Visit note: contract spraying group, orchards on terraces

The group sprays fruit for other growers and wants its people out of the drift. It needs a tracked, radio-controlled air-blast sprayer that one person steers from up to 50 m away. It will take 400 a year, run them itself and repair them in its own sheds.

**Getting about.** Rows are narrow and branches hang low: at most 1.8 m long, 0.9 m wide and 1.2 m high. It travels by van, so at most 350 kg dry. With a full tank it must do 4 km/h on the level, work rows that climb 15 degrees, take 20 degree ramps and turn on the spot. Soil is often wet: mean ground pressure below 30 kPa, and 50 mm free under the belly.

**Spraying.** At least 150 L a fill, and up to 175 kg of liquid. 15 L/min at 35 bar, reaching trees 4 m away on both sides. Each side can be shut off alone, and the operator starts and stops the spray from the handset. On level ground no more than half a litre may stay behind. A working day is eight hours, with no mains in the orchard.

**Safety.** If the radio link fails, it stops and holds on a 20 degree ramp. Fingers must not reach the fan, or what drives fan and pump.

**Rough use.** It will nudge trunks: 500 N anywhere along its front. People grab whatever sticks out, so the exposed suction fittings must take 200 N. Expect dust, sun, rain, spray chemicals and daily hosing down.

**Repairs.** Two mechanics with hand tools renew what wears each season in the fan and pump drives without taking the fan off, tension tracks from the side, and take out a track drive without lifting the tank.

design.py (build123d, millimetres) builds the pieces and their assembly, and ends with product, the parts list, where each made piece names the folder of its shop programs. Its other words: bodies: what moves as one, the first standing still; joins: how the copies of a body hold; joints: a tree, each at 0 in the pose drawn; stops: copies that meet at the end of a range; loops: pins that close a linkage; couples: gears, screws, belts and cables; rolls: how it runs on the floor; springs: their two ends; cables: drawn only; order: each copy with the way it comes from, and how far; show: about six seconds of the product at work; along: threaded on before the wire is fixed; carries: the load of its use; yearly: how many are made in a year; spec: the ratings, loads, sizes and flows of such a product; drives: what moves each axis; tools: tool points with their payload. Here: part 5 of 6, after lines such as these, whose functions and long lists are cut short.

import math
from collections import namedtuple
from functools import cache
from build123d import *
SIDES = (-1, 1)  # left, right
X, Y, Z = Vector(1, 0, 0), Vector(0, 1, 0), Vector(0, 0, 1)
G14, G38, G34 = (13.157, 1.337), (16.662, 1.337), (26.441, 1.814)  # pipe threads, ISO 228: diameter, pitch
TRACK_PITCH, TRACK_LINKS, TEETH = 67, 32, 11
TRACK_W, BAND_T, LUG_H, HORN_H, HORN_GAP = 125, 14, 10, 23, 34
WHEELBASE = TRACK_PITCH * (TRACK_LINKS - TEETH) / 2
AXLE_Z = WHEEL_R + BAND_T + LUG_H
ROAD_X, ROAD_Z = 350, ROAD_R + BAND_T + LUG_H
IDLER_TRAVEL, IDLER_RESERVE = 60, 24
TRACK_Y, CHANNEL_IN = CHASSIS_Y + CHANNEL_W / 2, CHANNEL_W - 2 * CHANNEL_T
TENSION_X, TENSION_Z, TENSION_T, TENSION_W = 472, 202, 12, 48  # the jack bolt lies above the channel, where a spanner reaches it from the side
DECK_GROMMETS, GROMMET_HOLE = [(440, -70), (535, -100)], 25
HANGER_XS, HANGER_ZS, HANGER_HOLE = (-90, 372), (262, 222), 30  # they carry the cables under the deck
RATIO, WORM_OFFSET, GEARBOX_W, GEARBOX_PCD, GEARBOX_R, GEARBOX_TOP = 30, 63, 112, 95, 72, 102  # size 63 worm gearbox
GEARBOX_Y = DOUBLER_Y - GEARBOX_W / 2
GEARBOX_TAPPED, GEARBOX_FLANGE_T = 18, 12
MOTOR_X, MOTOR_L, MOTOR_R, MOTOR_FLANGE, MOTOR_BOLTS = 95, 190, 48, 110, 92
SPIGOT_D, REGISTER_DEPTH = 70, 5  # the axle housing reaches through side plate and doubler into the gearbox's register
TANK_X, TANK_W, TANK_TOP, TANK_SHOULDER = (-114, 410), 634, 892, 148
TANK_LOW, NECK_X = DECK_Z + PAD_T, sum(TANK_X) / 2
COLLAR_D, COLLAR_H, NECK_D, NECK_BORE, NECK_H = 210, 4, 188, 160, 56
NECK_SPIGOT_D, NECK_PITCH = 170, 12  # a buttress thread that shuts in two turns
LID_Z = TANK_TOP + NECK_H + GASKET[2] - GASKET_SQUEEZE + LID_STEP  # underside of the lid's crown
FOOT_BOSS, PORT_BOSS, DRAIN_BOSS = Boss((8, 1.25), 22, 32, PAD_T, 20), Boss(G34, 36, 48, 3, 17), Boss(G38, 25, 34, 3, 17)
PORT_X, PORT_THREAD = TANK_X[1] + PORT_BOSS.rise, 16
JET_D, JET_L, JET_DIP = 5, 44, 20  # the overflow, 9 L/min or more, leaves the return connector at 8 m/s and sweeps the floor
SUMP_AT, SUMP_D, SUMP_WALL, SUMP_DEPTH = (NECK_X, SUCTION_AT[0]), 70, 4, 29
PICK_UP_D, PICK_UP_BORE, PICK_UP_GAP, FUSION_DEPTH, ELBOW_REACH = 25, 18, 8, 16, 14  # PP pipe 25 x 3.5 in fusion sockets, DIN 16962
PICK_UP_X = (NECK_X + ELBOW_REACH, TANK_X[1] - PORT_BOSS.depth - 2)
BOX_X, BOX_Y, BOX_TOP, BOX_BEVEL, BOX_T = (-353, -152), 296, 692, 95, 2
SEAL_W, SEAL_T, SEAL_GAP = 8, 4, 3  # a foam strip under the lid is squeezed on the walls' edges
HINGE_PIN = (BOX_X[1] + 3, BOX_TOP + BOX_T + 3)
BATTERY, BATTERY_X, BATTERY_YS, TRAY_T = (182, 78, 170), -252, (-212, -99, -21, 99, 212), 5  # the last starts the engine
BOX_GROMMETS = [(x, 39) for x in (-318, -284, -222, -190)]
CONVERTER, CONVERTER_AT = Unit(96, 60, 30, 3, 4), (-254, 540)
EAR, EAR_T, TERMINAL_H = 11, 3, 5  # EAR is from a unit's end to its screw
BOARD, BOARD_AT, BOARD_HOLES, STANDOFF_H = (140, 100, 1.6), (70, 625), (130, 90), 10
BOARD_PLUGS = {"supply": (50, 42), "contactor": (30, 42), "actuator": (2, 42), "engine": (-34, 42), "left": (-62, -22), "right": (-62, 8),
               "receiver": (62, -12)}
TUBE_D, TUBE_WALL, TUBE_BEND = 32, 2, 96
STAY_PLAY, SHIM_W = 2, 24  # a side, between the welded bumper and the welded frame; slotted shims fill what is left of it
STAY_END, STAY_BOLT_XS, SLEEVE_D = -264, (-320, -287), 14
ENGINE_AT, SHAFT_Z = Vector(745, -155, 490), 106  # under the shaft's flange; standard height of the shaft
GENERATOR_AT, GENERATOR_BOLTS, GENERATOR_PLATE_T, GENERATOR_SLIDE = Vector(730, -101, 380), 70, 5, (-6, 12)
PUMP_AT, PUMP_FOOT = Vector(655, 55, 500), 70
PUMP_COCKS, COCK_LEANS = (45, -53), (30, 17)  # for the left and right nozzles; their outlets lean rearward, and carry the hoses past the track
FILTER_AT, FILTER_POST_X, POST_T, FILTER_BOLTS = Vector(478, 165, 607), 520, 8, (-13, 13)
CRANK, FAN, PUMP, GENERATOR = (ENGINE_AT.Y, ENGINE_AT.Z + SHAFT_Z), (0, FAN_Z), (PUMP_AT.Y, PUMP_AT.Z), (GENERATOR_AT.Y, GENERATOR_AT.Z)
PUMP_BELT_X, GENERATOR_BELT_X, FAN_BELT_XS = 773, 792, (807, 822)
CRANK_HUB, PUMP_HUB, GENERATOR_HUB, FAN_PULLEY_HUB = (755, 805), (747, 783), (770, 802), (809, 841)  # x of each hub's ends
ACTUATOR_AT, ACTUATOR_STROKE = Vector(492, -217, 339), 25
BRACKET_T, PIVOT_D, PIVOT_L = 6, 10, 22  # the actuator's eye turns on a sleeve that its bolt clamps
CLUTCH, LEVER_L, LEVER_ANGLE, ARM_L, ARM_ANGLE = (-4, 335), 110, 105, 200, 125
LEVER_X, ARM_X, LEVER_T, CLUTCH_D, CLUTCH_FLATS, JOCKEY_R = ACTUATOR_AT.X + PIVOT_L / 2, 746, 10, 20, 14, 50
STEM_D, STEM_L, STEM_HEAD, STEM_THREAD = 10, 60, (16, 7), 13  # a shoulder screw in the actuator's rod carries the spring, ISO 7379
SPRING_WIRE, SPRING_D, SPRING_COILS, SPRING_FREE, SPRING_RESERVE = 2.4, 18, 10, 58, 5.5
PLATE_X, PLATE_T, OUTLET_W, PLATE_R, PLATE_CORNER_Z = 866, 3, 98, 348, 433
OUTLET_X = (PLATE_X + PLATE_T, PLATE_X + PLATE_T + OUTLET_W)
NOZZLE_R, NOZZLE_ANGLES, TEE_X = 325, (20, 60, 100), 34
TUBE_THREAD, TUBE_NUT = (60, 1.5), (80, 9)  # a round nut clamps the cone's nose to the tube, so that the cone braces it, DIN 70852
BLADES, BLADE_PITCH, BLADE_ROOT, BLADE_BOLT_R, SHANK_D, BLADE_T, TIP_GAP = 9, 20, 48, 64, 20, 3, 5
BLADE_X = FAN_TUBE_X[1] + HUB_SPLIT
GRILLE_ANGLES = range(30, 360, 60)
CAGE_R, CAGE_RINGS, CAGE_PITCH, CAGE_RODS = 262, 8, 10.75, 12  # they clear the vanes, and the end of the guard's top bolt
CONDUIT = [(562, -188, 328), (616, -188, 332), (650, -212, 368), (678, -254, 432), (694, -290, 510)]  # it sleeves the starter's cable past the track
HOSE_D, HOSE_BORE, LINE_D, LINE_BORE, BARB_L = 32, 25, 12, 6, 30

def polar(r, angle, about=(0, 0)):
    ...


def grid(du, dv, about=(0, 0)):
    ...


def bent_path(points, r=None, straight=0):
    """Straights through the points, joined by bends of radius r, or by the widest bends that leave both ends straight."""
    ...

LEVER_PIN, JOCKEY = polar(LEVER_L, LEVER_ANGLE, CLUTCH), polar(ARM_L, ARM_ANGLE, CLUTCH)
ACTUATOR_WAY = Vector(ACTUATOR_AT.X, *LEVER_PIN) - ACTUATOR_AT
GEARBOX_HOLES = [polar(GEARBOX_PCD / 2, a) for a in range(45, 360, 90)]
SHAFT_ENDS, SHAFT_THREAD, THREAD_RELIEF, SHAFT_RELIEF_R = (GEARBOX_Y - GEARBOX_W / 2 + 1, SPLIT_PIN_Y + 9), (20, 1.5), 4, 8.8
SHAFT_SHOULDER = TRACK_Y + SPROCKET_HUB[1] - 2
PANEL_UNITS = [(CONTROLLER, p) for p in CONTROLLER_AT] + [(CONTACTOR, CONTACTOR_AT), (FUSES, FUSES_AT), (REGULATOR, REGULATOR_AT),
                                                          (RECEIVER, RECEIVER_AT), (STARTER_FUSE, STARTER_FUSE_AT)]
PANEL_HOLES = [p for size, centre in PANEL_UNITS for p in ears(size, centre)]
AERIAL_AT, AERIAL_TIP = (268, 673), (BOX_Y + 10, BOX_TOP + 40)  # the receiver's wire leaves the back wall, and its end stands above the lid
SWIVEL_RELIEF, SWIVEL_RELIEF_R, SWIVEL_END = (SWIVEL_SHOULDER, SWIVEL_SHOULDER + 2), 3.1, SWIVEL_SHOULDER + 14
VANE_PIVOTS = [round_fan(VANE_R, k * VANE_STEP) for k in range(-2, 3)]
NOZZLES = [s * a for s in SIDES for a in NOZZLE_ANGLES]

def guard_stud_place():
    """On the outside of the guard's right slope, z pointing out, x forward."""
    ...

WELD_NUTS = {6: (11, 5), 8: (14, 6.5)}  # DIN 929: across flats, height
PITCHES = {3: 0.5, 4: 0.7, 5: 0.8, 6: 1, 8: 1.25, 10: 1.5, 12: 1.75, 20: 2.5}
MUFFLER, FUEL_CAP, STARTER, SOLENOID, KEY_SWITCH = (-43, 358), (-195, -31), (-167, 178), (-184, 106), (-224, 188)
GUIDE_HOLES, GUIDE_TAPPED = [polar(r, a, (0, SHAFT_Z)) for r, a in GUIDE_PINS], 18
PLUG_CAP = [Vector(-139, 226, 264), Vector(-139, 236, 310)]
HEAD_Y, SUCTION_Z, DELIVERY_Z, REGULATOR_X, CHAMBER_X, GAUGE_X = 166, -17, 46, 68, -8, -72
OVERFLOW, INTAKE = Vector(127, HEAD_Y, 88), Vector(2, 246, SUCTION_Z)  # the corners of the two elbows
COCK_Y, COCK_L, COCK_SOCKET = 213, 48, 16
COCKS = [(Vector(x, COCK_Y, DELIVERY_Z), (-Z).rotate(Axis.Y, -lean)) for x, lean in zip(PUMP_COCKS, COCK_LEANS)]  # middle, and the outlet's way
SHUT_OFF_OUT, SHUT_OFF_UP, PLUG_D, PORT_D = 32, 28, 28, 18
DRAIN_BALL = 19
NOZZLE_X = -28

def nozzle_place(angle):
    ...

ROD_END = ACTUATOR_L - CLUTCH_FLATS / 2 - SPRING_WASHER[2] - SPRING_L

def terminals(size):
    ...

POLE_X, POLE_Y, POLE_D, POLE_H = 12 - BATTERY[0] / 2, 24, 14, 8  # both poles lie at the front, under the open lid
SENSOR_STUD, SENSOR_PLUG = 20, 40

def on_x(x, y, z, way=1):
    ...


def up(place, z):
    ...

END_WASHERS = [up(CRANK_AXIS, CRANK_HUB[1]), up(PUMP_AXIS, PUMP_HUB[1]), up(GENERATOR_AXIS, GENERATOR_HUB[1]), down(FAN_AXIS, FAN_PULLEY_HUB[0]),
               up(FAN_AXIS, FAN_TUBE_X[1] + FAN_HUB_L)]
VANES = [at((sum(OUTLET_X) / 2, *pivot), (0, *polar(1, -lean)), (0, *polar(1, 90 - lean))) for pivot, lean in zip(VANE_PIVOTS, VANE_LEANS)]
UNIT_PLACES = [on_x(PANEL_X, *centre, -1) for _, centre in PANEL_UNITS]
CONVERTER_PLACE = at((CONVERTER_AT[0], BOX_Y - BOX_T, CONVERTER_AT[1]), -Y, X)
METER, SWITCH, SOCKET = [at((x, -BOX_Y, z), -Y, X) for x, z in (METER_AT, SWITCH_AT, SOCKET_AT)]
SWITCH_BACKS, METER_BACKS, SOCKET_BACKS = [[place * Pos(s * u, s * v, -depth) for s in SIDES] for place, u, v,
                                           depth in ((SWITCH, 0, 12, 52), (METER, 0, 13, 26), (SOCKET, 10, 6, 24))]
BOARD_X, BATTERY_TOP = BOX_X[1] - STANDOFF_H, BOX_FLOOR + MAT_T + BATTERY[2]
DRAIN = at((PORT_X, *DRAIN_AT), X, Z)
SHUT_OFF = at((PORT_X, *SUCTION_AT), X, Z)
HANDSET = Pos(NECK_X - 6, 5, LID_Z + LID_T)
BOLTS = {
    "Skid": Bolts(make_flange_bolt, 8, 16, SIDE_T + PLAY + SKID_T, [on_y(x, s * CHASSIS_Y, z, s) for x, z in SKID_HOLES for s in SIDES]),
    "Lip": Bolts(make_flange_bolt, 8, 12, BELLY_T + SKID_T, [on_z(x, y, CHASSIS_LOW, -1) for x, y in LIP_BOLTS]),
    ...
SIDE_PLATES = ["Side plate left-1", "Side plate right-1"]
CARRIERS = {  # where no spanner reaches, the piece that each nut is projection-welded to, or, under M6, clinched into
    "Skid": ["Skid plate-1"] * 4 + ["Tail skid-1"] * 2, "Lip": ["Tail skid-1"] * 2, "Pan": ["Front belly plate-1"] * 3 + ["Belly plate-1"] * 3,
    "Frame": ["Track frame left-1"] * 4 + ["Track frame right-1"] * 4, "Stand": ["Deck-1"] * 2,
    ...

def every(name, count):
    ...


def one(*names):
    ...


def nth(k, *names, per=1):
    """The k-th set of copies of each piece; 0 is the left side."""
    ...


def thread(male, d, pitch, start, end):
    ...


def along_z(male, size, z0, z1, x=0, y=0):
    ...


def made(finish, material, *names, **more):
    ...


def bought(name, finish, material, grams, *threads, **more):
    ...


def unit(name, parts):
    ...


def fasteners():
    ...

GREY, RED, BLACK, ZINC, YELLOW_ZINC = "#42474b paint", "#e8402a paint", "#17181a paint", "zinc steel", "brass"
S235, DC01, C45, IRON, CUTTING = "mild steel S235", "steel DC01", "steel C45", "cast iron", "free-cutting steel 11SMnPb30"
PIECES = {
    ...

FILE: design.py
    **made(BLACK, IRON, "Sprocket", "Idler", "Road wheel", "Pump pulley"),
    **made(ZINC, S235, "Axle housing", "Wheel spacer", "Idler spacer", "Idler fork", "Fork pusher", "Clutch lever", "Clutch arm"),
    **made("blackened steel", CUTTING, "Crank pulley", "Fan pulley", "Generator pulley", "Jockey roller"),
    **made(ZINC, CUTTING, "Clutch shaft"),
    **made(ZINC, CUTTING, "Swivel", threads=[along_z(True, 8, SWIVEL_RELIEF[1], SWIVEL_END)]),
    **made(ZINC, "spring steel", "Clutch spring"),
    **made("blackened steel", C45, "Fan shaft"),
    **made("blackened steel", C45, "Sprocket shaft", threads=[along_z(True, SHAFT_THREAD, SHAFT_SHOULDER + THREAD_RELIEF, SHAFT_ENDS[1])]),
    **made("aluminium", "aluminium 6061-T6", "Fan hub", "Hub cap"),
    **made("#d9dbc9 plastic", "PA6-GF30", "Fan blade"),
    **made("#ecebdf plastic", "PP", "Vane"),
    **made("#35a52c plastic", "PP", "Tank", "Tank front", "Tank rear", "Tank floor", "Tank baffle"),
    **made("black rubber", "rubber EPDM", "Tank pad", "Clamp pad", "Battery mat"),
    **made("green", "FR4", "Control board"),
    **fasteners(),
    **{f"{name} bearing {ring}": {"bought": f"BEARING {size}"} for name, size in (("Axle", 6205), ("Fan", 6205), ("Wheel", 6204), ("Jockey", 6200))
       for ring in ("inner", "outer")},
    **{name: bought("parallel key DIN6885 A 8 x 7 x 50, steel C45", "steel", C45, 21) for name in ("Gearbox key", "Sprocket key")},
    "Fan key": bought("parallel key DIN6885 A 8 x 7 x 25, steel C45", "steel", C45, 10),
    "Pulley key": bought("parallel key DIN6885 A 6 x 6 x 25, steel C45", "steel", C45, 7),
    "Circlip": bought("internal circlip 52 x 2, DIN 472", "blackened steel", "spring steel", 11, flexible=True),
    "Sprocket washer": bought("washer 21 x 44 x 4, DIN 7349", ZINC, "steel", 37),
    "Castle nut": bought("castle nut M20 x 1.5, DIN 935", ZINC, "steel, class 8", 70, along_z(False, SHAFT_THREAD, 0, 16)),
    "Split pin": bought("split pin 4 x 36, ISO 1234", ZINC, "steel", 4, set=True),
    "End washer": bought("shaft end washer 8.4 x 32 x 4", ZINC, "steel", 24),
    "Slope washer": bought("large washer 8.4 x 32 x 4", YELLOW_ZINC, "steel", 24),
    "Hub ring": bought("spacer ring 25 x 33 x 2, hardened and ground", "blackened steel", "spring steel", 6),
    "Tube nut": bought("slotted round nut M60 x 1.5, DIN 70852", ZINC, "steel", 140, along_z(False, TUBE_THREAD, 0, TUBE_NUT[1])),
    "Spring stem": bought(f"shoulder screw {STEM_D} x {STEM_L}, M8, ISO 7379", "stainless steel", "stainless steel 304", 52,
                          along_z(True, 8, -STEM_L, -STEM_L - STEM_THREAD)),
    "Spring washer": {"bought": "ISO7089 M10"},
    "Swivel washer": {"bought": "ISO7089 M8"},
    "Swivel nut": {"bought": "ISO10511 M8"},
    "Axle washer": {"bought": "ISO7089 M20"},
    "Fork washer": {"bought": "ISO7089 M20"},
    "Tension nut": {"bought": "ISO4035 M12"},
    "Clutch washer": {"bought": "ISO7089 M12"},
    "Clutch nut": {"bought": "ISO10511 M12"},
    "Standoff": {"bought": f"STANDOFF M3x{STANDOFF_H}"},
    "Clutch bush": bought("flanged sintered bronze bush 20 x 26 x 15, ISO 2795", "bronze", "sintered bronze", 27),
    "Bumper sleeve": bought(f"steel sleeve 9 x {SLEEVE_D} x {TUBE_D}", RED, "steel", 23),
    "Bumper shim": bought(f"slotted shim {SHIM_W} x {SHIM_W} for M8, picked from 0.5 to 4 thick to fill the gap", ZINC, "steel", 7),
    "Stay plug": bought(f"ribbed end plug for tube {TUBE_D} x {TUBE_WALL}", "#17181a plastic", "LDPE", 4),
    "Pivot sleeve": bought(f"spacer sleeve 6.2 x {PIVOT_D} x {PIVOT_L}", "stainless steel", "stainless steel 304", 8),
    "Jockey sleeve": bought("spacer sleeve 10.2 x 16 x 12.5", ZINC, "steel", 12),
    "Guide sleeve": bought("spacer sleeve 8.4 x 13 x 30", ZINC, "steel", 18),
    "Vane sleeve": bought(f"spacer tube 6.4 x 10 x {OUTLET_W}", "stainless steel", "stainless steel 304", 36),
    "Vane washer": bought("rubber washer 10 x 15 x 3, 60 Shore A", "black rubber", "rubber EPDM", 0.4),
    "Box seal": bought(f"self-adhesive closed-cell EPDM foam strip {SEAL_W} x {SEAL_T}, 1050 long", "black rubber", "foam", 5),
    "Track": bought(f"rubber track {TRACK_W} x {TRACK_PITCH} x {TRACK_LINKS} links, steel cores and cords", "black rubber", "rubber NR", 8800),
    **{name: bought(f"V-belt {size}", "black rubber", "rubber CR", grams)
       for name, size, grams in (("Fan belt", "A24", 68), ("Generator belt", "A26", 72),
                                 ("Pump belt", "A section, 960 pitch length, wrapped, with aramid cords for a clutch", 100))},
    **unit(f"worm gearbox size 63, {RATIO}:1, 25 mm hollow shaft, {SPIGOT_D} H7 registers, oil filled", {
        "Gearbox": ("#7f97ad paint", "aluminium", 3700,
                    *[thread(False, 8, 1.25, (x, s * GEARBOX_W / 2, z), (x, s * (GEARBOX_W / 2 - GEARBOX_TAPPED), z))
                      for x, z in GEARBOX_HOLES for s in SIDES],
                    *[thread(False, 8, 1.25, (MOTOR_X, y, z), (MOTOR_X - GEARBOX_FLANGE_T, y, z))
                      for y, z in grid(MOTOR_BOLTS, MOTOR_BOLTS, (0, WORM_OFFSET))]),
        "Worm wheel": ("bronze", "phosphor bronze", 1850), "Worm": ("steel", "case-hardening steel 16MnCr5", 650)}),
    **unit("brushless DC motor 48 V 1500 W 3000 rpm, 4.77 N m, with Hall sensors and spring-applied brake 6 N m 48 V", {
        "Motor case": (BLACK, "aluminium", 1300), "Motor stator": ("copper", "steel", 3500), "Motor rotor": ("steel", "steel", 1900),
        "Brake body": (ZINC, "steel", 900), "Brake disc": ("steel", "steel", 120)}),
    **unit("four-stroke petrol motor 212 cc, 4.5 kW at 3600 rpm, with 12 V starter and key box", {
        "Engine block": ("#5f6164 paint", "aluminium", 11000, *[thread(False, 8, 1.25, (0, y, z), (-GUIDE_TAPPED, y, z)) for y, z in GUIDE_HOLES]),
        "Plug cap": ("#17181a plastic", "PA6", 20), "Engine shroud": (BLACK, "steel", 1500), "Fuel tank": (BLACK, "steel", 1200),
        "Fuel cap": ("#26282a plastic", "PA6", 60), "Air cleaner": ("#1d1f21 plastic", "PP", 450), "Carburettor": ("aluminium", "zinc", 300),
        "Muffler": (BLACK, "steel", 1300),
        "Rocker cover": ("chrome", "steel", 180), "Starter": (ZINC, "steel", 1200), "Solenoid": (ZINC, "steel", 200),
        "Dipstick": ("#f08a1c plastic", "PA6", 20),
        "Key box": (BLACK, "steel", 450), "Ignition key": ("chrome", "steel", 40),
        "Crankshaft": ("steel", "steel", 700, along_z(False, 8, CRANK_HUB[1] - 1, CRANK_HUB[1] - 21))}),
    **unit("permanent-magnet generator 1.5 kW, three-phase, 72 V rectified at 3600 rpm", {
        "Generator": (BLACK, "aluminium", 5800, *[along_z(False, 8, 0, -18, x, y) for x, y in grid(GENERATOR_BOLTS, GENERATOR_BOLTS)]),
        "Generator rotor": ("steel", "steel", 800, along_z(False, 8, GENERATOR_HUB[1] - 1, GENERATOR_HUB[1] - 21))}),
    **unit("three-plunger spray pump 26 L/min 3.5 MPa, with air chamber, regulator, gauge and two cocks", {
        "Pump case": (BLACK, "aluminium", 3900), "Pump head": ("#d9a13a paint", "brass", 2700), "Air chamber": ("chrome", "stainless steel 304", 450),
        "Regulator stem": ("chrome", "brass", 350), "Release lever": ("#e5262e plastic", "ABS", 3),
        "Regulator knob": ("#e5262e plastic", "ABS", 40), "Gauge": ("chrome", "stainless steel 304", 110),
        "Gauge dial": ("white paint", "aluminium", 5), "Cock lever": ("#e5262e paint", "zinc", 12),
        "Intake elbow": (ZINC, "stainless steel 304", 170), "Overflow elbow": (ZINC, "stainless steel 304", 150),
        "Pump crank": ("steel", "steel", 600, along_z(False, 8, PUMP_HUB[1] - 1, PUMP_HUB[1] - 21))}),
    **unit(f"linear actuator 12 V 500 N 20 mm/s, stroke {ACTUATOR_STROKE}, self-locking, with limit switches and M8 in its rod", {
        "Actuator": ("aluminium", "aluminium", 700),
        "Actuator rod": ("chrome", "stainless steel 304", 110, along_z(False, 8, ROD_END, ROD_END - STEM_THREAD - 2))}),
    **unit("brass spray nozzle G1/4 with ceramic tip 1.0 and shut-off",
           {"Nozzle body": ("brass", "brass", 170, thread(True, *G14, (0, 0, 0), (21, 0, 0))), "Nozzle cap": ("chrome", "brass", 25)}),
    "Nozzle nut": bought("lock nut G1/4, brass", "brass", "brass", 9, thread(False, *G14, (PLATE_T, 0, 0), (PLATE_T + 6, 0, 0))),
    "Nozzle seal": bought("flat sealing washer for G1/4, 6 x 12.6 x 1.25, 90 Shore A", "black rubber", "rubber NBR", 0.2),
    **{name: bought(f"brass {kind} G1/4 with swivel nut and crimp ferrules for 6 mm hose", "brass", "brass", grams,
                    thread(False, *G14, (11, 0, 0), (22, 0, 0))) for name, kind, grams in (("Hose tee", "tee", 75), ("Hose elbow", "elbow", 55))},
    **{name: bought(f"spray hose {LINE_BORE} x {LINE_D}, 60 bar, {length} long", "black rubber", "rubber NBR", round(0.11 * length), tube=LINE_D)
       for name, length in (("Link hose", 200), ("Left feed hose", 1080), ("Right feed hose", 670))},
    **{name: bought(f"reinforced polyurethane hose {HOSE_BORE} x {HOSE_D}, {length} long", finish, "TPU", round(0.4 * length), tube=HOSE_D)
       for name, finish, length in (("Tank hose", "#3c434d plastic", 310), ("Suction hose", "#c3cbe6 plastic", 280),
                                    ("Return hose", "#c3cbe6 plastic", 520))},
    "Feed clip": bought(f"rubber-lined P-clip {LINE_D} x 15, DIN 3016", "black rubber", "steel", 11),
    "Clip sleeve": bought("spacer sleeve 6.4 x 12 x 20", ZINC, "steel", 13),
    "Hose clamp": bought("bolt hose clamp 29 to 32", ZINC, "stainless steel 304", 35),
    **unit("suction strainer 50 mesh with 25 mm barbs", {
        "Filter head": ("#26282a plastic", "PP-GF30", 260,
                        *[thread(False, 6, 1, (FILTER_POST_X - FILTER_AT.X, y, 0), (FILTER_POST_X - FILTER_AT.X - 14, y, 0)) for y in FILTER_BOLTS]),
        "Filter bowl": ("#8a4038 plastic", "PP", 130)}),
    **unit(f"sprayer filler set: weld-on neck with buttress thread {NECK_D} x {NECK_PITCH}, strainer basket, and lid with gasket and two-way breather", {
        "Filler neck": ("#35a52c plastic", "PP", 380), "Filler basket": ("white plastic", "PP", 140),
        "Tank lid": ("#1257b8 plastic", "PP", 180), "Lid gasket": ("black rubber", "foam", 3), "Breather": ("#17181a plastic", "PP", 2)}),
    **{name: bought(f"spin-weld boss, polypropylene, {kind}", "#35a52c plastic", "PP", grams,
                    along_z(False, boss.thread, boss.rise, end - boss.depth))
       for name, kind, boss, end, grams in (("Tank insert", "blind, with a brass M8 thread", FOOT_BOSS, 4, 18),
                                            ("Port boss", "Rp3/4", PORT_BOSS, 0, 12), ("Drain boss", "Rp3/8", DRAIN_BOSS, 0, 7),
                                            ("Suction boss", f"Rp3/4, with a {PICK_UP_D} mm fusion socket", PORT_BOSS, 0, 20))},
    "Sump": bought(f"spin-weld sump cup, polypropylene, {SUMP_D} across", "#35a52c plastic", "PP", 37),
    "Pick-up pipe": bought(f"polypropylene pipe {PICK_UP_D} x 3.5, DIN 8077, {PICK_UP_X[1] - PICK_UP_X[0]:g} long", "#35a52c plastic", "PP", 49),
    "Pick-up elbow": bought(f"polypropylene fusion elbow {PICK_UP_D}, socket and spigot", "#35a52c plastic", "PP", 19),
    **unit("angle ball valve R3/4 with 25 mm barb and T-handle", {
        "Shut-off valve": ("#26282a plastic", "PP-GF30", 110, along_z(True, G34, 0, -PORT_THREAD)), "Shut-off handle": ("#26282a plastic", "PP", 25)}),
    "Tank connector": bought(f"agitator jet {JET_D} mm, R3/4, with 25 mm barb", ZINC, "stainless steel 304", 190, along_z(True, G34, 0, -PORT_THREAD)),
    **unit("mini ball valve R3/8 with lever", {"Drain valve": ("brass", "brass", 110, along_z(True, G38, 0, -PORT_THREAD)),
                                               "Drain lever": ("#e5262e paint", "brass", 30)}),
    **{name: bought(f"rubber grommet for a {hole} mm hole", "black rubber", "rubber EPDM", grams)
       for name, hole, grams in (("Box grommet", GROMMET_HOLE, 3), ("Hanger grommet", HANGER_HOLE, 4), ("Deck grommet", GROMMET_HOLE, 3),
                                 ("Aerial grommet", 12, 1))},
    "Battery": bought("sealed lead-acid battery 12 V 20 Ah", "#26282a plastic", "ABS", 5600),
    "Battery sensor": bought("battery sensor for current and temperature, 100 A, with pole clamp", "#26282a plastic", "PA6", 40),
    **unit("brushless motor controller 48 V 70 A peak, with Hall inputs and a 48 V 1 A brake output",
           {"Motor controller": ("aluminium", "aluminium", 620), "Controller sockets": ("#26282a plastic", "PA6", 30)}),
    "Contactor": bought("DC contactor 48 V 100 A, coil 12 V", "#26282a plastic", "PA6", 300),
    "Fuse block": bought("fuse block 58 V, one inlet, with fuses of 100, 20, 5 and 5 A", "#26282a plastic", "PA6", 120),
    "Starter fuse": bought("fuse holder with 100 A 32 V slow strip fuse", "#26282a plastic", "PA6", 60),
    **unit("three-phase rectifier and charge regulator 48 V 15 A, three stages, with battery sensor input, charge limit set to 5 A",
           {"Charge regulator": ("aluminium", "aluminium", 365), "Regulator sockets": ("#26282a plastic", "PA6", 15)}),
    "Receiver": bought("radio receiver 2.4 GHz, 10 channels on S.BUS, 5 V, with failsafe", "#26282a plastic", "ABS", 18),
    **unit("DC converter 48 V to 13.8 V 10 A, fused",
           {"Converter": ("aluminium", "aluminium", 265), "Converter sockets": ("#26282a plastic", "PA6", 15)}),
    **unit("panel voltmeter 48 V, snap-in, 40 mm", {"Voltmeter": ("#17181a plastic", "ABS", 30), "Meter terminal": ("brass", "brass", 0.5)}),
    **unit("rotary selector switch 22 mm, two positions", {"Main switch": ("#17181a plastic", "PA6", 25, along_z(True, (22, 1), -BOX_T, -16)),
                                                           "Switch bezel": ("chrome", "zinc", 8), "Switch knob": ("#17181a plastic", "PA6", 5)}),
    "Contact block": bought("contact block 10 A 60 V for a 22 mm switch", "#17181a plastic", "PA6", 35, along_z(False, (22, 1), -BOX_T, -18)),
    **unit("charging socket with flap, for a 48 V 3 A charger", {
        "Charging socket": ("#17181a plastic", "PA6", 25), "Socket terminal": ("brass", "brass", 0.5)}),
    **unit("torque hinge 52 x 50, stainless, 2 N m", {"Hinge fixed leaf": ("stainless steel", "stainless steel 304", 20),
                                                      "Hinge moving leaf": ("stainless steel", "stainless steel 304", 16)}),
    **unit("radio handset 2.4 GHz, 10 channels, with its battery", {
        "Handset": ("#dfe3e6 plastic", "ABS", 720), "Handset screen": ("#55636e plastic", "glass", 10),
        "Handset gimbal": ("#26282a plastic", "PA6", 20), "Handset stick": ("aluminium", "aluminium", 5),
        "Handset knob": ("#17181a plastic", "ABS", 2), "Handset toggle": ("chrome", "brass", 4), "Handset handle": ("chrome", "steel", 20)})}

HANDS = ("left", "right")
HANDSET_PARTS = one("Handset", "Handset screen", "Handset handle") + every("Handset toggle", 4) + [c for name in ("gimbal", "stick", "knob")
                                                                                                   for c in every(f"Handset {name}", 2)]
BODIES, JOINTS, COUPLES, DRIVES, STOPS = {"frame": one("Side plate left")}, [], [], [], []


def joint(name, on, copies, point, axis, kind="hinge", **more):
    BODIES[name] = copies
    JOINTS.append({"name": name, "type": kind, "on": on, "moves": name, "at": list(point), "axis": list(axis), **more})


def follows(follower, driver, between, **more):
    COUPLES.append({"follows": follower, "drive": driver, "between": between, **more})


# An idler slides only while its axle is slack, and its track slackens with it
TENSION_TURN = math.ceil(360 * IDLER_TRAVEL / PITCHES[12])

for k, (s, hand) in enumerate(zip(SIDES, HANDS)):
    y, track = s * TRACK_Y, f"Track-{k + 1}"
    joint(f"{hand} track", "frame", nth(k, "Sprocket", "Sprocket shaft", "Worm wheel", "Gearbox key", "Sprocket key", "Axle bearing inner",
                                        "Hub ring", "Sprocket washer", "Castle nut", "Split pin"), (0, y, AXLE_Z), -Y)
    joint(f"{hand} rotor", "frame", nth(k, "Worm", "Motor rotor", "Brake disc"), (MOTOR_X, s * GEARBOX_Y, AXLE_Z + WORM_OFFSET), X)
    joint(f"{hand} road wheel", "frame", nth(k, "Road wheel") + nth(k, "Wheel bearing outer", per=2), (ROAD_X, y, ROAD_Z), -Y)
    joint(f"{hand} tensioner", "frame", nth(k, "Idler fork", "Fork pusher", "Nut bar") + nth(k + 2, "Axle bolt", "Wheel spacer")
          + nth(k, "Idler spacer", "Fork washer", per=2) + nth(k + 2, "Axle washer", "Wheel bearing inner", per=2),
          (WHEELBASE, y, AXLE_Z), X, "slide", range=[-IDLER_TRAVEL, 0], after={f"{hand} tension bolt": -TENSION_TURN},
          holds_by=nth(k + 2, "Axle bolt") + one(f"Track frame {hand}"))
    joint(f"{hand} tension bolt", "frame", nth(k, "Tension bolt"), (TENSION_X, y, TENSION_Z), X, "screw", pitch=PITCHES[12], range=[-TENSION_TURN, 0],
          after={f"{hand} lock nut": -360},
          holds_by=nth(k, "Tension nut", "Tension plate"))
    joint(f"{hand} lock nut", f"{hand} tension bolt", nth(k, "Tension nut"), (TENSION_X, y, TENSION_Z), X, "screw", pitch=PITCHES[12], range=[-360, 0],
          holds_by=nth(k, "Tension nut", "Tension plate"))
    joint(f"{hand} idler", f"{hand} tensioner", nth(k, "Idler") + nth(k + 2, "Wheel bearing outer", per=2), (WHEELBASE, y, AXLE_Z), -Y)
    follows(f"{hand} rotor", f"{hand} track", nth(k, "Worm", "Worm wheel"), ratio=RATIO, unit=True)
    follows(f"{hand} road wheel", f"{hand} track", nth(k, "Road wheel", "Sprocket"), belt=track)
    follows(f"{hand} idler", f"{hand} track", nth(k, "Idler", "Sprocket"), belt=track)
    STOPS.append({"joint": f"{hand} tensioner", "at": -IDLER_TRAVEL, "between": nth(k + 2, "Axle bolt") + one(f"Track frame {hand}")})
    DRIVES.append({"joint": f"{hand} track", "by": nth(k, "Motor stator", "Motor rotor"), "rated": 113, "peak": 200, "speed": 600, "brake": True})

joint("engine", "frame", one("Crankshaft", "Crank pulley", "Pulley key", "End washer", "Shaft end bolt"), (ENGINE_AT.X, *CRANK), X)
joint("pump", "frame", one("Pump crank", "Pump pulley") + nth(1, "Pulley key", "End washer", "Shaft end bolt"), PUMP_AT, X)
joint("generator", "frame", one("Generator rotor", "Generator pulley") + nth(2, "Pulley key", "End washer", "Shaft end bolt"), GENERATOR_AT, X)
joint("fan", "frame", one("Fan shaft", "Fan pulley", "Fan hub", "Hub cap") + nth(0, "Fan key", "Fan bearing inner", per=2) + nth(1, "Hub ring", per=2)
      + nth(0, "Fan blade", "Blade bolt", "Blade nut", per=BLADES)
      + nth(3, "End washer", "Shaft end bolt") + nth(4, "End washer", "Shaft end bolt"), (BLADE_X, *FAN), X)
joint("actuator swing", "frame", one("Actuator"), ACTUATOR_AT, X)
joint("spray actuator", "actuator swing", one("Actuator rod", "Spring stem", "Clutch spring"), ACTUATOR_AT, ACTUATOR_WAY.normalized(), "slide",
      range=[-ACTUATOR_STROKE, 0])
# The belt holds the swivel back against the spring; as the roller leaves the belt, the swivel slides out to the stem's head
joint("clutch spring", "spray actuator", one("Swivel", "Swivel washer", "Swivel nut", "Spring washer"), ACTUATOR_AT + ACTUATOR_WAY,
      ACTUATOR_WAY.normalized(), "slide", range=[0, SPRING_RESERVE], after={"spray actuator": -ACTUATOR_STROKE}, holds_by="load")
STOPS.append({"joint": "clutch spring", "at": SPRING_RESERVE, "between": one("Swivel", "Spring stem")})
joint("clutch", "frame", one("Clutch shaft", "Clutch lever", "Clutch arm", "Jockey sleeve", "Jockey bearing inner", "Jockey bolt")
      + every("Clutch washer", 2) + every("Clutch nut", 2), (LEVER_X, *CLUTCH), X)
joint("jockey", "clutch", one("Jockey roller", "Jockey bearing outer"), (PUMP_BELT_X, *JOCKEY), X)
for name in ("Fan", "Pump", "Generator"):  # the pump stands still while the jockey is drawn back
    follows(name.lower(), "engine", one(f"{name} pulley", "Crank pulley"), belt=f"{name} belt-1")
DRIVES += [{"joint": "engine", "by": one("Engine block", "Crankshaft"), "rated": 12, "peak": 13, "speed": 21600},
           {"joint": "spray actuator", "by": one("Actuator", "Actuator rod"), "rated": 500, "peak": 500, "speed": 20, "brake": True}]
for k, pivot in enumerate(VANE_PIVOTS):  # each is set within VANE_SWING by hand and held by its rubber washer; only the first meets anything
    joint(f"vane {k + 1}", "frame", nth(k, "Vane"), (sum(OUTLET_X) / 2, *pivot), X, holds_by=nth(k, "Vane washer", "Vane"),
          **({} if k else {"range": [-61, 92]}))
joint("box lid", "frame", one("Box lid", "Box seal") + every("Hinge moving leaf", 2) + every("Lid bolt", 4) + every("Lid nut", 4),
      (HINGE_PIN[0], 0, HINGE_PIN[1]), Y, range=[0, 109], holds_by=one("Hinge fixed leaf", "Hinge moving leaf"))
joint("tank lid", "frame", one("Tank lid", "Lid gasket", "Breather"), (NECK_X, 0, LID_Z), Z, "screw", pitch=NECK_PITCH,
      range=[0, 900], comes_out=True)
joint("handset", "tank lid", HANDSET_PARTS, HANDSET.position, Z, "slide", range=[0, 100], loose=True)
for k, (x, hand) in enumerate(zip(PUMP_COCKS, HANDS)):
    joint(f"{hand} cock", "frame", nth(k, "Cock lever"), PUMP_AT + (x, COCK_Y, DELIVERY_Z), -Z, range=[0, 90], holds_by=nth(k, "Cock lever")
          + one("Pump head"))
joint("pressure", "frame", one("Regulator knob"), PUMP_AT + (REGULATOR_X, HEAD_Y, 198), Z, holds_by=one("Regulator knob", "Regulator stem"))  # it screws down a spring
joint("ignition", "frame", one("Ignition key"), ENGINE_AT + (-239, *KEY_SWITCH), X, range=[0, 70], holds_by=one("Ignition key", "Key box"))
joint("drain", "frame", one("Drain lever"), DRAIN.position + X * DRAIN_BALL, Z, range=[0, 90], holds_by=one("Drain lever", "Drain valve"))
joint("shut-off", "frame", one("Shut-off handle"), SHUT_OFF.position + X * SHUT_OFF_OUT, Y, range=[0, 90],
      holds_by=one("Shut-off handle", "Shut-off valve"))
joint("main switch", "frame", one("Switch knob"), SWITCH.position, Y, range=[0, 90], holds_by=one("Switch knob", "Main switch"))

FRAME_WELDS = ([(plate, other) for plate in SIDE_PLATES for other in one("Belly plate", "Front belly plate", "Nose plate", "Deck")
                + every("Cross beam", 2)]
               + [(doubler, other) for doubler, plate in zip(every("Drive doubler", 2), SIDE_PLATES)
                  for other in [plate] + one("Cross beam", "Front belly plate")]
               + [("Deck-1", other) for other in one("Stand wall", "Actuator bracket", "Pump cleat", "Filter post", "Belt keeper")
                  + every("Clutch lug", 2) + every("Cable hanger", 2)]
               + list(zip(every("Nut rail", 2), SIDE_PLATES))
               + [("Engine stand-1", other) for other in one("Side plate left", "Stand wall", "Engine plate", "Generator plate")]
               + [one("Stand wall", "Generator plate")])
TANK_ENDS = one("Tank front", "Tank rear")
TANK_WELDS = ([(end, other) for end in TANK_ENDS for other in one("Tank", "Tank floor", "Tank baffle")]  # with hot gas and rod
              + [one("Tank floor", "Tank"), one("Tank floor", "Tank baffle"), one("Filler neck", "Tank")]
              + [(spun, "Tank rear-1") for spun in one("Drain boss", "Port boss", "Suction boss")]  # spin welds
              + [(spun, "Tank floor-1") for spun in every("Tank insert", 4) + one("Sump")]
              + [one("Pick-up pipe", "Suction boss"), one("Pick-up pipe", "Pick-up elbow")])  # socket fusion
WELDS = (FRAME_WELDS + TANK_WELDS + [(across, stay) for across in one("Bumper bar", "Bumper plate") for stay in every("Bumper stay", 2)]
         + [("Front plate-1", other) for other in every("Fan bracket", 2) + every("Plate lug", 3) + every("Guard stay", 2) + one("Guard floor")]
         + [one("Fan bracket", "Guard floor")] + [nth(k, "Idler fork", "Fork pusher") for k in range(2)]
         + [one("Bearing tube", "Tube flange"), one("Ring plate", "Outlet floor"), one("Ring plate", "Drum"), one("Drum", "Drum flange")]
         + [(post, other) for post in every("Cage rod", CAGE_RODS) for other in one("Ring plate") + every("Cage ring", CAGE_RINGS)]
         + [(f"Track frame {hand}-1", f"Tension plate-{k + 1}") for k, hand in enumerate(HANDS)]
         + [(f"{name} nut-{k + 1}", carrier) for name, carriers in CARRIERS.items() if BOLTS[name].d in WELD_NUTS for k,
            carrier in enumerate(carriers)]
         + [(sleeve, f"Bumper stay-{k + 1}") for k in range(2) for sleeve in nth(k, "Bumper sleeve", per=2)]
         + [(spoke, other) for spoke in every("Grille spoke", 6) for other in one("Grille wire", "Grille disc")])
PRESSED = ([(f"Wheel bearing outer-{2 * k + i}", wheel) for k, wheel in enumerate(every("Road wheel", 2) + every("Idler", 2)) for i in (1, 2)]
           + [nth(k, "Axle bearing inner", "Sprocket shaft") for k in range(2)] + [nth(k, "Axle bearing outer", "Axle housing") for k in range(2)]
           + [(f"Fan bearing {ring}-{k}", seat) for k in (1, 2) for ring, seat in (("inner", "Fan shaft-1"), ("outer", "Bearing tube-1"))]
           + [one("Jockey bearing outer", "Jockey roller")] + [nth(k, "Clutch bush", "Clutch lug") for k in range(2)]
           + [nth(k, "Stay plug", "Bumper stay") for k in range(2)]
           + [(clinched, "Box back-1") for clinched in every("Standoff", 4) + every("Hinge nut", 4) + every("Panel nut", len(PANEL_HOLES))])  # clinched
BARBS = list(zip(one("Tank hose", "Tank hose", "Suction hose", "Suction hose", "Return hose", "Return hose"),
                 one("Shut-off valve", "Filter head", "Filter head", "Intake elbow", "Overflow elbow", "Tank connector")))
# The small hoses are crimped on the bench, before their fittings go on; the feed hoses meet the cocks with swivel nuts
CRIMPED = ([(f"Link hose-{2 * k + i + 1}", fitting) for k in range(2) for i in range(2)
            for fitting in [f"Hose elbow-{k + 1}", *nth(k, "Hose tee", per=2)][i:i + 2]]
           + [(f"{hand.title()} feed hose-1", fitting) for k, hand in enumerate(HANDS) for fitting in (f"Hose tee-{2 * k + 2}", "Pump head-1")])
JOINS = ([[*pair, "weld"] for pair in WELDS] + [[*pair, "press"] for pair in PRESSED] + [[*pair, "crimp"] for pair in CRIMPED]
         + [[*pair, "press"] for pair in BARBS]
         + [[f"Hose clamp-{k + 1}", hose, "clamp"] for k, (hose, _) in enumerate(BARBS)]
         + [["Voltmeter-1", "Box cover-1", "snap"], ["Filler basket-1", "Filler neck-1", "rests"], ["Box seal-1", "Box lid-1", "glue"],
            ["Battery sensor-1", "Battery-1", "clamp"], ["Feed clip-1", "Left feed hose-1", "clamp"]])


# Order of assembly

def put(copies, way=Z, travel=300, **more):
    return {"put": [copies] if isinstance(copies, str) else copies, "from": [round(v, 4) for v in way], "travel": travel, **more}


def lay(copies, how="wound"):
    return {"put": [copies] if isinstance(copies, str) else copies, "in_place": how}


def lead(copies, *moves):
    return {"put": [copies] if isinstance(copies, str) else copies, "path": [[round(v, 3) for v in move] for move in moves]}


def group(name, steps, way=None, travel=300):
    """Builds it aside, and with a way puts it in."""
    return [{"group": name, "steps": steps}] + ([put(f"@{name}", way, travel)] if way else [])


def alike(name, which):
    """Of a set of bolts, those that point the same way."""
    ways = {}
    for k in which:
        ways.setdefault(tuple(round(v, 4) for v in Plane(BOLTS[name].seats[k]).z_dir), []).append(k + 1)
    return [(Vector(way), ks) for way, ks in ways.items()]


def fasten(name, which=None, bolt_way=(), nut_way=()):
    """Bolts, then their loose nuts, each with its further moves out of a closed room."""
    _, _, length, grip, seats = BOLTS[name]
    steps = []
    for way, ks in alike(name, which or range(len(seats))):
        steps.append(lead([f"{name} bolt-{k}" for k in ks], way * (length + 2), *bolt_way))
        if grip and name not in CARRIERS:
            steps.append(lead([f"{name} nut-{k}" for k in ks], way * (grip - length - 2), *nut_way))
    return steps


def with_nuts(carrier, *more, way=None, travel=300):
    """A piece that gets its weld nuts, and more, on the bench."""
    return group(carrier, [put(carrier), *[put([f"{name} nut-{k}" for k in ks], -axis, 20) for name, carriers in CARRIERS.items()
                                           for axis, ks in alike(name, [k for k, c in enumerate(carriers) if c == carrier])], *more], way, travel)


def end_bolt(k):
    return [put(nth(k, "End washer"), Plane(END_WASHERS[k]).z_dir, 35), *fasten("Shaft end", [k])]


def parts_of(piece):
    return [c for name, data in PIECES.items() if data.get("bought") == PIECES[piece]["bought"]
            for c in every(name, 2 if name in ("Cock lever", "Meter terminal", "Socket terminal") else 1)]


def frame_steps():
    return [*with_nuts(SIDE_PLATES[1], put(nth(1, "Drive doubler", "Nut rail"), -Y, 20), way=Z), *with_nuts("Belly plate-1", way=-Y),
            *with_nuts("Front belly plate-1", way=-Y), put(every("Cross beam", 2), -Y), put("Nose plate-1", -Y),
            *with_nuts(SIDE_PLATES[0], put(nth(0, "Drive doubler", "Nut rail"), Y, 20), way=-Y), *with_nuts("Deck-1", put(every("Cable hanger", 2), -Z, 20), way=Z),
            put("Stand wall-1"), put("Engine stand-1"), put("Generator plate-1", -X),
            put(one("Engine plate", "Actuator bracket", "Pump cleat", "Filter post", "Belt keeper") + every("Clutch lug", 2)),
            put(every("Hanger grommet", 3), X, 20)]


def wheel_steps(k, wheel, out):
    bearings = [nth(2 * k + i, "Wheel bearing inner", "Wheel bearing outer") for i in range(2)]
    return [put(wheel), put(bearings[0], out, 40), put(nth(k, "Wheel spacer"), -out, 60), put(bearings[1], -out, 40)]


def track_steps(k, out):
    hand, washers, rear = HANDS[k], [nth(k + 2 * i, "Axle washer", per=2) for i in range(2)], (Z * 50, X * 1100)
    return [*group(f"{hand} gearmotor", [put(nth(k, "Gearbox", "Worm wheel", "Worm")),
                                         put(nth(k, "Motor case", "Motor stator", "Motor rotor", "Brake body", "Brake disc"), X, 60),
                                         *fasten("Motor", range(4 * k, 4 * k + 4))]),
            put(f"@{hand} gearmotor", -Z, 250), put(nth(k, "Axle housing"), out, 150), *fasten("Housing", range(4 * k, 4 * k + 4)),
            *group(f"{hand} shaft", [put(nth(k, "Sprocket shaft")), put(nth(k, "Gearbox key"), -Z, 20),
                                     put(nth(k, "Axle bearing inner", "Axle bearing outer"), out, 120)], out),
            put(nth(k, "Circlip"), out, 120), put(nth(k, "Hub ring"), out, 120), lead(nth(k, "Sprocket key"), Z * -6, out * 120),
            put(nth(k, "Sprocket"), out, 150),
            put(nth(k, "Sprocket washer"), out, 60), put(nth(k, "Castle nut"), out, 60), put(nth(k, "Split pin"), Z, 50),
            *with_nuts(f"Track frame {hand}-1", put(nth(k, "Tension plate"), Z, 20), way=X),
            *fasten("Frame", [4 * k + 1], [Z * -200]), *fasten("Frame", [4 * k], [Z * -200]), *fasten("Frame", [4 * k + 2, 4 * k + 3], rear),
            *group(f"{hand} tension bolt", [put(nth(k, "Tension bolt")), put(nth(k, "Tension nut"), X, 120)]),
            lead(f"@{hand} tension bolt", X * -110, Z * 100),
            *group(f"{hand} road wheel", wheel_steps(k, f"Road wheel-{k + 1}", out), -Z), put(nth(k + 2, "Wheel spacer", per=2), -Z, 100),
            put(washers[0][0], out, 20), lead(washers[0][1], out * -20, *rear), *fasten("Axle", [k], nut_way=rear),
            *group(f"{hand} fork", [put(nth(k, "Idler fork")), put(nth(k, "Fork pusher"), -X, 20)], X),
            *group(f"{hand} idler", wheel_steps(k + 2, f"Idler-{k + 1}", out), X), put(nth(k, "Idler spacer", per=2), -Z, 100),
            put(nth(k, "Fork washer", per=2), -Z, 100),
            put(washers[1][0], out, 20), lead(washers[1][1], out * -20, *rear), *fasten("Axle", [k + 2])[:1],
            lead(nth(k, "Nut bar"), out * -28, *rear), lay(nth(k, "Track"))]


def pulley_steps(name, k):
    return [put(nth(k, "Pulley key"), Y, 15), put(f"{name} pulley-1", X, 90), *end_bolt(k)]


def power_steps():
    along = ACTUATOR_WAY.normalized()
    ram = [put(parts_of("Actuator")), *[put(copy, along, 20) for copy in one("Clutch spring", "Spring washer", "Swivel")],
           put("Spring stem-1", along, 80)]
    return [put("Pump stand-1"), *fasten("Stand"), *fasten("Cleat"), put(parts_of("Pump case")), *fasten("Pump", nut_way=[X * 300]),
            put(parts_of("Engine block"), Z, 500), *fasten("Outer engine", nut_way=[Y * -60]), *fasten("Inner engine", nut_way=[Y * 28, X * 300]),
            lead(parts_of("Generator"), Z * 12, X * -400, Z * 500), *fasten("Generator"),
            put("Clutch bush-1", -X, 30), put("Clutch bush-2", X, 30), put("Clutch shaft-1", X), put("Clutch lever-1", -X, 30),
            put("Clutch washer-1", -X, 30), put("Clutch nut-1", -X, 30), put("Clutch arm-1", X, 100), put("Clutch washer-2", X, 30),
            put("Clutch nut-2", X, 30), put("Guard wall-1", X, 100), *fasten("Wall foot"), put("Jockey sleeve-1", X, 30),
            *group("jockey", [put("Jockey roller-1"), put(one("Jockey bearing inner", "Jockey bearing outer"), X, 30)], X, 100), *fasten("Jockey"),
            *group("ram", ram, -X, 100), put("Pivot sleeve-1", -X, 30), *fasten("Actuator"),
            put("Swivel washer-1", X, 20), put("Swivel nut-1", X, 20),
            *pulley_steps("Crank", 0), *pulley_steps("Pump", 1), *pulley_steps("Generator", 2),
            lay("Pump belt-1"), put(every("Guide sleeve", 3), X, 90), *fasten("Guide"), lay("Generator belt-1"),
            put(every("Deck grommet", 2), Z, 20), put(parts_of("Filter head"), -X, 60), *fasten("Filter")]


def fan_steps():
    impeller = [put("Fan hub-1"), put(every("Fan blade", BLADES), X, 50), put("Hub cap-1", X, 50), *fasten("Blade")]
    drum = [put("Ring plate-1"), put(every("Cage rod", CAGE_RODS), -X, 20), put(every("Cage ring", CAGE_RINGS), -X, 120),
            put("Outlet floor-1", -X), put("Drum-1", X), put("Drum flange-1", X)]
    for k in range(len(NOZZLES)):
        drum += [put(nth(k, "Nozzle body", "Nozzle cap"), -X, 30), put(nth(k, "Nozzle nut"), X, 25)]
    return [*with_nuts("Front plate-1", way=Z), put(every("Fan bracket", 2), -X), put("Guard floor-1", -X),
            *[step for lug, way in zip(every("Plate lug", 3) + every("Guard stay", 2), (X, X, -X, -X, -X)) for step in with_nuts(lug, way=way)],
            *group("bearing tube", [put("Bearing tube-1"), put("Tube flange-1", -X, 50)], -X, 200), *fasten("Tube"),
            put("Air cone-1", X, 150), *fasten("Cone"), put("Tube nut-1", X, 20),
            put("Fan shaft-1", X), put(nth(0, "Fan bearing inner", "Fan bearing outer"), -X, 80),
            put(nth(1, "Fan bearing inner", "Fan bearing outer"), X, 80), put("Hub ring-3", -X, 60), put("Hub ring-4", X, 60),
            put(every("Fan key", 2), Y, 15), put("Fan pulley-1", -X, 60), *end_bolt(3), *group("drum", drum, X), *fasten("Lug", [0, 1]),
            *[step for k, p in enumerate(VANES) for step in group(f"vane {k + 1}", [
                put(nth(k, "Vane sleeve")), put(nth(k, "Vane"), X, 110), put(nth(k, "Vane washer"), X, 10)], Plane(p).x_dir, 100)], *fasten("Vane"),
            *group("impeller", impeller, X, 200), *end_bolt(4), put(every("Nozzle seal", len(NOZZLES)), X, 20),
            put(every("Hose elbow", 2) + every("Hose tee", 4), X, 20), lay(every("Link hose", 4), "threaded"),
            *group("grille", [put("Grille wire-1"), put(every("Grille spoke", 6), -X, 20), put("Grille disc-1", X, 20)], X, 50),
            *[step for k, a in enumerate(GRILLE_ANGLES) for step in fasten("Grille", [k], nut_way=[Vector(0, *polar(120, 90 - a))])]]


def tank_steps():
    rear = [put("Tank rear-1"), put(one("Port boss", "Suction boss", "Drain boss"), X, 40), put("Pick-up pipe-1", -X, 20),
            put("Pick-up elbow-1", -X, 20)]
    return [put("Tank floor-1"), put(every("Tank insert", 4) + one("Sump"), -Z, 30), put("Tank front-1", -X, 20), put("Tank baffle-1", Z, 600),
            *group("tank rear", rear, Z, 600),
            put("Tank-1", Z, 600), put(parts_of("Filler neck"), Z, 120), put(parts_of("Shut-off valve"), X, 20), put("Tank connector-1", X, 70),
            put(parts_of("Drain valve"), X, 20)]


def box_steps():
    cover = [put("Box cover-1"), put(parts_of("Converter"), -Y, 50), *fasten("Converter"), put(parts_of("Voltmeter"), -Y, 40),
             put(parts_of("Main switch"), -Y, 30), put("Contact block-1", Y, 30), put(parts_of("Charging socket"), -Y, 40), *fasten("Socket")]
    return [*with_nuts("Box back-1", put(every("Standoff", 4), X, 20), put(every("Box grommet", 4), Z, 20), put("Aerial grommet-1", X, 20),
                       way=Z, travel=450),
            lead("Battery tray-1", Z * 20, X * 3, Z * 100, X * -20, Z * 350), *fasten("Box"), put("Control board-1", -X, 50), *fasten("Board"),
            put(nth(0, "Motor controller", "Controller sockets", per=2) + parts_of("Charge regulator")
                + one("Contactor", "Fuse block", "Starter fuse", "Receiver"), -X, 50), *fasten("Panel", bolt_way=(X * -100, Z * 300)),
            *[lead(copy, Z * 6, X * -41, Z * 12, X * -4, Z * 450) for name in ("Battery mat", "Battery") for copy in every(name, 5)],
            put("Clamp pad-1", Z, 250), put("Battery clamp-1", Z, 250), *fasten("Battery"), put("Battery sensor-1", Z, 20),
            *group("cover", cover, Z, 450), *fasten("Cover"), *fasten("Front"),
            *group("box lid", [put("Box lid-1"), put(nth(0, "Hinge fixed leaf", "Hinge moving leaf", per=2), Z, 40), *fasten("Lid"),
                               put("Box seal-1", -Z, 20)], Z, 100),
            *fasten("Hinge")]


ORDER = [*frame_steps(), *track_steps(0, -Y), *track_steps(1, Y), *power_steps(), *group("fan unit", fan_steps(), X), *fasten("Bracket"),
         *fasten("Wall stay", [0], [Y * -200]), *fasten("Wall stay", [1], [Z * 450]), lay(every("Fan belt", 2)),
         lead("Belt guard-1", X * -16.5, Z * 560), *fasten("Guard", bolt_way=(X * -20, Z * 400)),
         put("Slope washer-1", Plane(guard_stud_place()).z_dir, 20), *fasten("Slope"), lay(one("Left feed hose", "Right feed hose"), "threaded"),
         put("Clip sleeve-1", X, 40), {"put": one("Feed clip"), "along": "Left feed hose-1"}, *fasten("Clip", nut_way=[(Y + Z) * 145, Y * 400]),
         *group("bumper", [put("Bumper bar-1"), put(every("Bumper stay", 2), -Z, 50), put("Bumper plate-1", -Z, 50),
                           put(every("Bumper sleeve", 4), Y, 40), put(every("Stay plug", 2), X, 20)], -X, 150),
         put(every("Bumper shim", 4), -Z, 60), *fasten("Bumper"), *box_steps(),
         put(every("Tank pad", 2)), *group("tank", tank_steps()), lead("@tank", Z * 6, X * -20, Z * 650), *fasten("Tank"),
         # each clamp is slipped over its hose before that goes on its barb
         *[step for k, hose in enumerate(one("Tank hose", "Suction hose", "Return hose"))
           for step in (lay(hose, "threaded"), {"put": nth(k, "Hose clamp", per=2), "along": hose})],
         *with_nuts("Skid plate-1", way=(-1, 0, -1), travel=80), *with_nuts("Tail skid-1", way=X, travel=250), *fasten("Skid"), *fasten("Lip"),
         put("Belly pan-1", -Z, 30), *fasten("Pan"),
         put(HANDSET_PARTS, Z, 50)]


# Electrics

def cable(d, colour, *corners, end="frame"):
    """Straight between its corners, with bends of 3.2 diameters."""
    edges = bent_path(corners, 3.2 * d).edges()
    spots = [(e @ 0, e % 0) for e in edges] + [(edges[-1] @ 1, edges[-1] % 1)]
    return {"d": d, "finish": f"{colour} rubber",
            "through": [[end if k == len(spots) - 1 else "frame", [round(v, 2) for v in p], [round(v, 3) for v in way]]
                        for k, (p, way) in enumerate(spots)]}


def sockets(place, size):
    return [(place * Pos(u, v, size.height + TERMINAL_H)).position for u, v in terminals(size)]


def pole(k, side, top=True):
    """A battery's minus (-1) or plus (1) pole."""
    return Vector(BATTERY_X + POLE_X, BATTERY_YS[k] + side * POLE_Y, BATTERY_TOP + (POLE_H if top else POLE_H / 2))


def rising(a, b, x=-262):
    return a, (a.X, a.Y, b.Z), (x, b.Y, b.Z), b


def across(a, b, x):
    return a, (x, a.Y, a.Z), (x, b.Y, b.Z), b


def sideways(a, b, x):
    """From a part in a side wall to one on the back wall."""
    inward = a - Y * math.copysign(30, a.Y)
    return a, inward, (x, inward.Y * 0.8, (a.Z + b.Z) / 2 + 20), (x, b.Y, b.Z), b


def dropping(a, grommet, dx, dy, z):
    """From the back wall down through a grommet in the box's floor, to a height in the chassis."""
    x, y = BOX_GROMMETS[grommet][0] + dx, BOX_GROMMETS[grommet][1] + dy
    return a, (min(x, a.X - 42 + 2 * dx), a.Y, a.Z), (x, y, a.Z), (x, y, z)


def through_deck(grommet, dx, dy, low, high):
    x, y = DECK_GROMMETS[grommet][0] + dx, DECK_GROMMETS[grommet][1] + dy
    return (x, y, low), (x, y, high)


def under_deck(drop, place, start, end, grommet, dx, dy, high):
    """From a drop through the box's floor, along the hangers at one of five places round their eyes, and up through the deck."""
    y, z = polar(7, 72 * place, (0, HANGER_ZS[0]))
    return (*drop, z), (start, y, z), (end, y, z), *through_deck(grommet, dx, dy, z, high)


def motor_lead(socket, side, drop, lane, x, r):
    """Down from a controller, through the front hanger's lower eye in its lane, and into its motor at x and radius r."""
    y, z = side * lane[0], HANGER_ZS[1] + lane[1]
    axis = Vector(x, side * GEARBOX_Y, AXLE_Z + WORM_OFFSET)
    way = dropping(socket, 1 + (side > 0), *drop, z)
    return *way, (way[-1][0] + 70, y, z), (x, y, z), axis + (Vector(x, y, z) - axis).normalized() * r


LEFT_DRIVER, RIGHT_DRIVER, CONTACTS, FUSE_ENDS, CHARGER, RADIO, STARTER_FUSE_ENDS = [sockets(place, size) for place, (size, _) in zip(UNIT_PLACES, PANEL_UNITS)]
CONVERTER_ENDS = sockets(CONVERTER_PLACE, CONVERTER)
PLUGS = {name: (on_x(BOARD_X, *BOARD_AT, -1) * Pos(u, v, BOARD[2])).position for name, (u, v) in BOARD_PLUGS.items()}
SWITCH_ENDS = [p.position for p in SWITCH_BACKS]
METER_ENDS, SOCKET_ENDS = [[up(p, -TERMINAL_H).position for p in backs] for backs in (METER_BACKS, SOCKET_BACKS)]
PLUS, STARTER_PLUS, STARTER_MINUS = pole(3, 1), pole(4, 1), pole(4, -1)
MINUS, SENSED = [pole(0, -1) + X * x for x in (SENSOR_STUD, SENSOR_PLUG)]
STUDS = [ENGINE_AT + (-62, SOLENOID[0], SOLENOID[1] + 9 * s) for s in SIDES]

# Rails
#   48 V: four 12 V 20 Ah blocks in series, into the fuse block. The generator feeds it through the regulator (15 A, fused 20), which holds the
#     blocks' own share to 5 A, and their voltage to their temperature, by the sensor on the minus pole; the socket takes a 3 A charger (fused 5)
#   48 V switched, fused 100 A: behind the contactor, for the two motor controllers (each 70 A peak in its motor, 40 A from the battery)
#   13.8 V, 10 A: the converter, behind a 5 A fuse and the main switch, for the control board, the contactor's coil and the actuator
#   5 V, 0.3 A: the board's regulator, for its processor and the receiver
#   12 V, 90 A while cranking, fused 100: the fifth block, for the starter; the engine's own coil charges it through the key box
# Each track motor: three phases (3 x 6 mm2), Hall sensors (5 cores) and brake (2 cores) from its own controller, which gets speed and direction
#   from the board (4 cores), and lifts the brake by its 48 V output while it drives
# Actuator: two relays on the board reverse it (2 cores); its limit switches are inside it
# Engine: two relays on the board start it and ground its ignition, through the deck to the key box
# Stop: the main switch cuts the converter, so the contactor drops, the brakes close and the ignition is grounded; loss of the radio signal does the same
CABLES = [
    *[cable(7, "red", pole(k, 1, False) + Y * POLE_D / 2, pole(k + 1, -1, False) - Y * POLE_D / 2) for k in range(3)],
    cable(7, "red", *rising(PLUS, FUSE_ENDS[4])),
    cable(7, "red", *across(FUSE_ENDS[0], CONTACTS[2], -236)),
    *[c for driver, x in ((LEFT_DRIVER, -250), (RIGHT_DRIVER, -242))
      for c in (cable(6, "red", *across(CONTACTS[0], driver[1], x)), cable(6, "black", *rising(MINUS, driver[0])))],
    cable(5, "red", *across(CHARGER[1], FUSE_ENDS[3], -226)),
    cable(5, "black", *rising(MINUS, CHARGER[2], -296)),
    cable(3, "grey", *rising(SENSED, CHARGER[3], -284)),
    cable(3, "red", *sideways(SOCKET_ENDS[1], FUSE_ENDS[2], -276)),
    cable(3, "black", SOCKET_ENDS[0], SOCKET_ENDS[0] + Y * 30, (MINUS.X, MINUS.Y, SOCKET_ENDS[0].Z), MINUS),
    cable(3, "red", *sideways(SWITCH_ENDS[0], FUSE_ENDS[1], -256)),
    cable(3, "red", SWITCH_ENDS[1], SWITCH_ENDS[1] + Y * 30, (-262, -150, 620), (-262, 180, 620), CONVERTER_ENDS[1] - Y * 30, CONVERTER_ENDS[1]),
    cable(3, "black", MINUS, (MINUS.X, MINUS.Y, CONVERTER_ENDS[0].Z), CONVERTER_ENDS[0] - Y * 60, CONVERTER_ENDS[0]),
    cable(2, "red", SWITCH_ENDS[1], SWITCH_ENDS[1] + Y * 16, METER_ENDS[1] + Y * 42, METER_ENDS[1]),
    cable(2, "black", METER_ENDS[0], METER_ENDS[0] + Y * 30, (MINUS.X, MINUS.Y, METER_ENDS[0].Z), MINUS),
    cable(5, "grey", CONVERTER_ENDS[2], CONVERTER_ENDS[2] - Y * 60, (CONVERTER_ENDS[2].X, PLUGS["supply"].Y, PLUGS["supply"].Z), PLUGS["supply"]),
    cable(4, "grey", *across(PLUGS["contactor"], CONTACTS[1], -228)),
    *[cable(4, "grey", *across(PLUGS[hand], driver[5], -216)) for hand, driver in zip(HANDS, (LEFT_DRIVER, RIGHT_DRIVER))],
    cable(4, "grey", *across(PLUGS["receiver"], RADIO[0], -212)),
    cable(1.5, "grey", RADIO[1], RADIO[1] - X * 16, (RADIO[1].X - 16, AERIAL_AT[0], 570), (RADIO[1].X - 16, *AERIAL_AT), (BOX_X[1] + 12, *AERIAL_AT),
          (BOX_X[1] + 12, AERIAL_TIP[0], AERIAL_AT[1]), (BOX_X[1] + 12, *AERIAL_TIP)),
    *[cable(d, "black", *motor_lead(driver[n], s, *way)) for s, driver in zip(SIDES, (LEFT_DRIVER, RIGHT_DRIVER))
      for n, d, *way in ((2, 10, (-4.3, 0), (5.3, 0), MOTOR_X + MOTOR_L - 7, MOTOR_R), (3, 5, (2.5, 5), (2.8, -8), MOTOR_X + 15, MOTOR_R),
                         (4, 4, (6.5, -2), (2.4, 7.5), MOTOR_X + MOTOR_L + 20, 43.5))],
    cable(8, "black", CHARGER[0], (-250, CHARGER[0].Y, CHARGER[0].Z), (-250, 90, 580), (-222, 56, 490), (-222, 50, 440), (-190, 43, 370),
          *under_deck((-190, 43), 1, -135, 400, 0, 0, 4, 360),
          (GENERATOR_AT.X - 168, DECK_GROMMETS[0][1] + 4, 360)),
    cable(5, "black", PLUGS["actuator"], (-214, PLUGS["actuator"].Y, PLUGS["actuator"].Z), (-206, 26, 490), (-190, 33, 400),
          *under_deck((-190, 33), 2, -150, 388, 0, 0, -6, 350),
          (440, -203, 381), (ACTUATOR_AT.X - 20, -203, 381), end="actuator swing"),
    cable(7, "red", *rising(STARTER_PLUS, STARTER_FUSE_ENDS[1], -230)),
    cable(7, "red", STARTER_FUSE_ENDS[0], (-285, STARTER_FUSE_ENDS[0].Y, STARTER_FUSE_ENDS[0].Z), (-322, 43, STARTER_FUSE_ENDS[0].Z),
          *under_deck((-322, 43), 4, -280, 490, 1, 4, -4, 332),
          (538, -188, 326), *CONDUIT[1:-1], (702, -308, 549), (726, STUDS[0].Y, STUDS[0].Z), STUDS[0]),
    cable(14, "black", *CONDUIT),  # its corrugation is left off
    cable(7, "black", STARTER_MINUS, STARTER_MINUS + Z * 40, (-314, 43, 522),
          *under_deck((-314, 43), 0, -262, 470, 1, -4, -4, 335),
          (528, -204, 338), (600, -208, 350), (650, -262, 420), (650, -270, ENGINE_AT.Z + 12), (650, ENGINE_AT.Y - 84, ENGINE_AT.Z + 12)),
    cable(8, "black", PLUGS["engine"], (-318, PLUGS["engine"].Y, PLUGS["engine"].Z), (-318, 34, 530),
          *under_deck((-318, 34), 3, -296, 440, 1, 0, 5, 360), (548, -215, 360), (640, -330, 430), (548, -378, 520), (548, -378, ENGINE_AT.Z + 97)),
    cable(3, "black", ENGINE_AT + (-166, -222, 130), ENGINE_AT + (-140, -222, 130), ENGINE_AT + (-98, -232, SOLENOID[1]),
          ENGINE_AT + (-98, SOLENOID[0] - 19, SOLENOID[1])),
    cable(5, "black", *[ENGINE_AT + p for p in (PLUG_CAP[1] + (0, 12, -12), (-139, 278, 298), (-180, 298, 240), (-180, 262, 146), (-180, 186, 146))]),
    cable(5, "black", STUDS[1], STUDS[1] + X * 20, STUDS[1] + (20, 0, 36))]

TANK_INSIDE = [NECK_X, TANK_W / 4, TANK_LOW + 60]

FLOWS = [{"of": "water", "bar": 0, "in": TANK_INSIDE, "out": list(PUMP_AT + INTAKE - Y * 40), "open": {"shut-off": 0}, "shut": {"shut-off": 90},
          "bore": 16},
         {"of": "water", "bar": 0, "in": TANK_INSIDE, "out": list(DRAIN.position + X * 46), "open": {"drain": 90}, "shut": {"drain": 0}, "bore": 6},
         *[{"of": "water", "bar": 35, "in": list(PUMP_AT + cock + way * COCK_L / 2),
            "out": list((nozzle_place(s * NOZZLE_ANGLES[0]) * Pos(NOZZLE_X, 0, 28)).position), "bore": 4} for s, (cock, way) in zip(SIDES, COCKS)]]
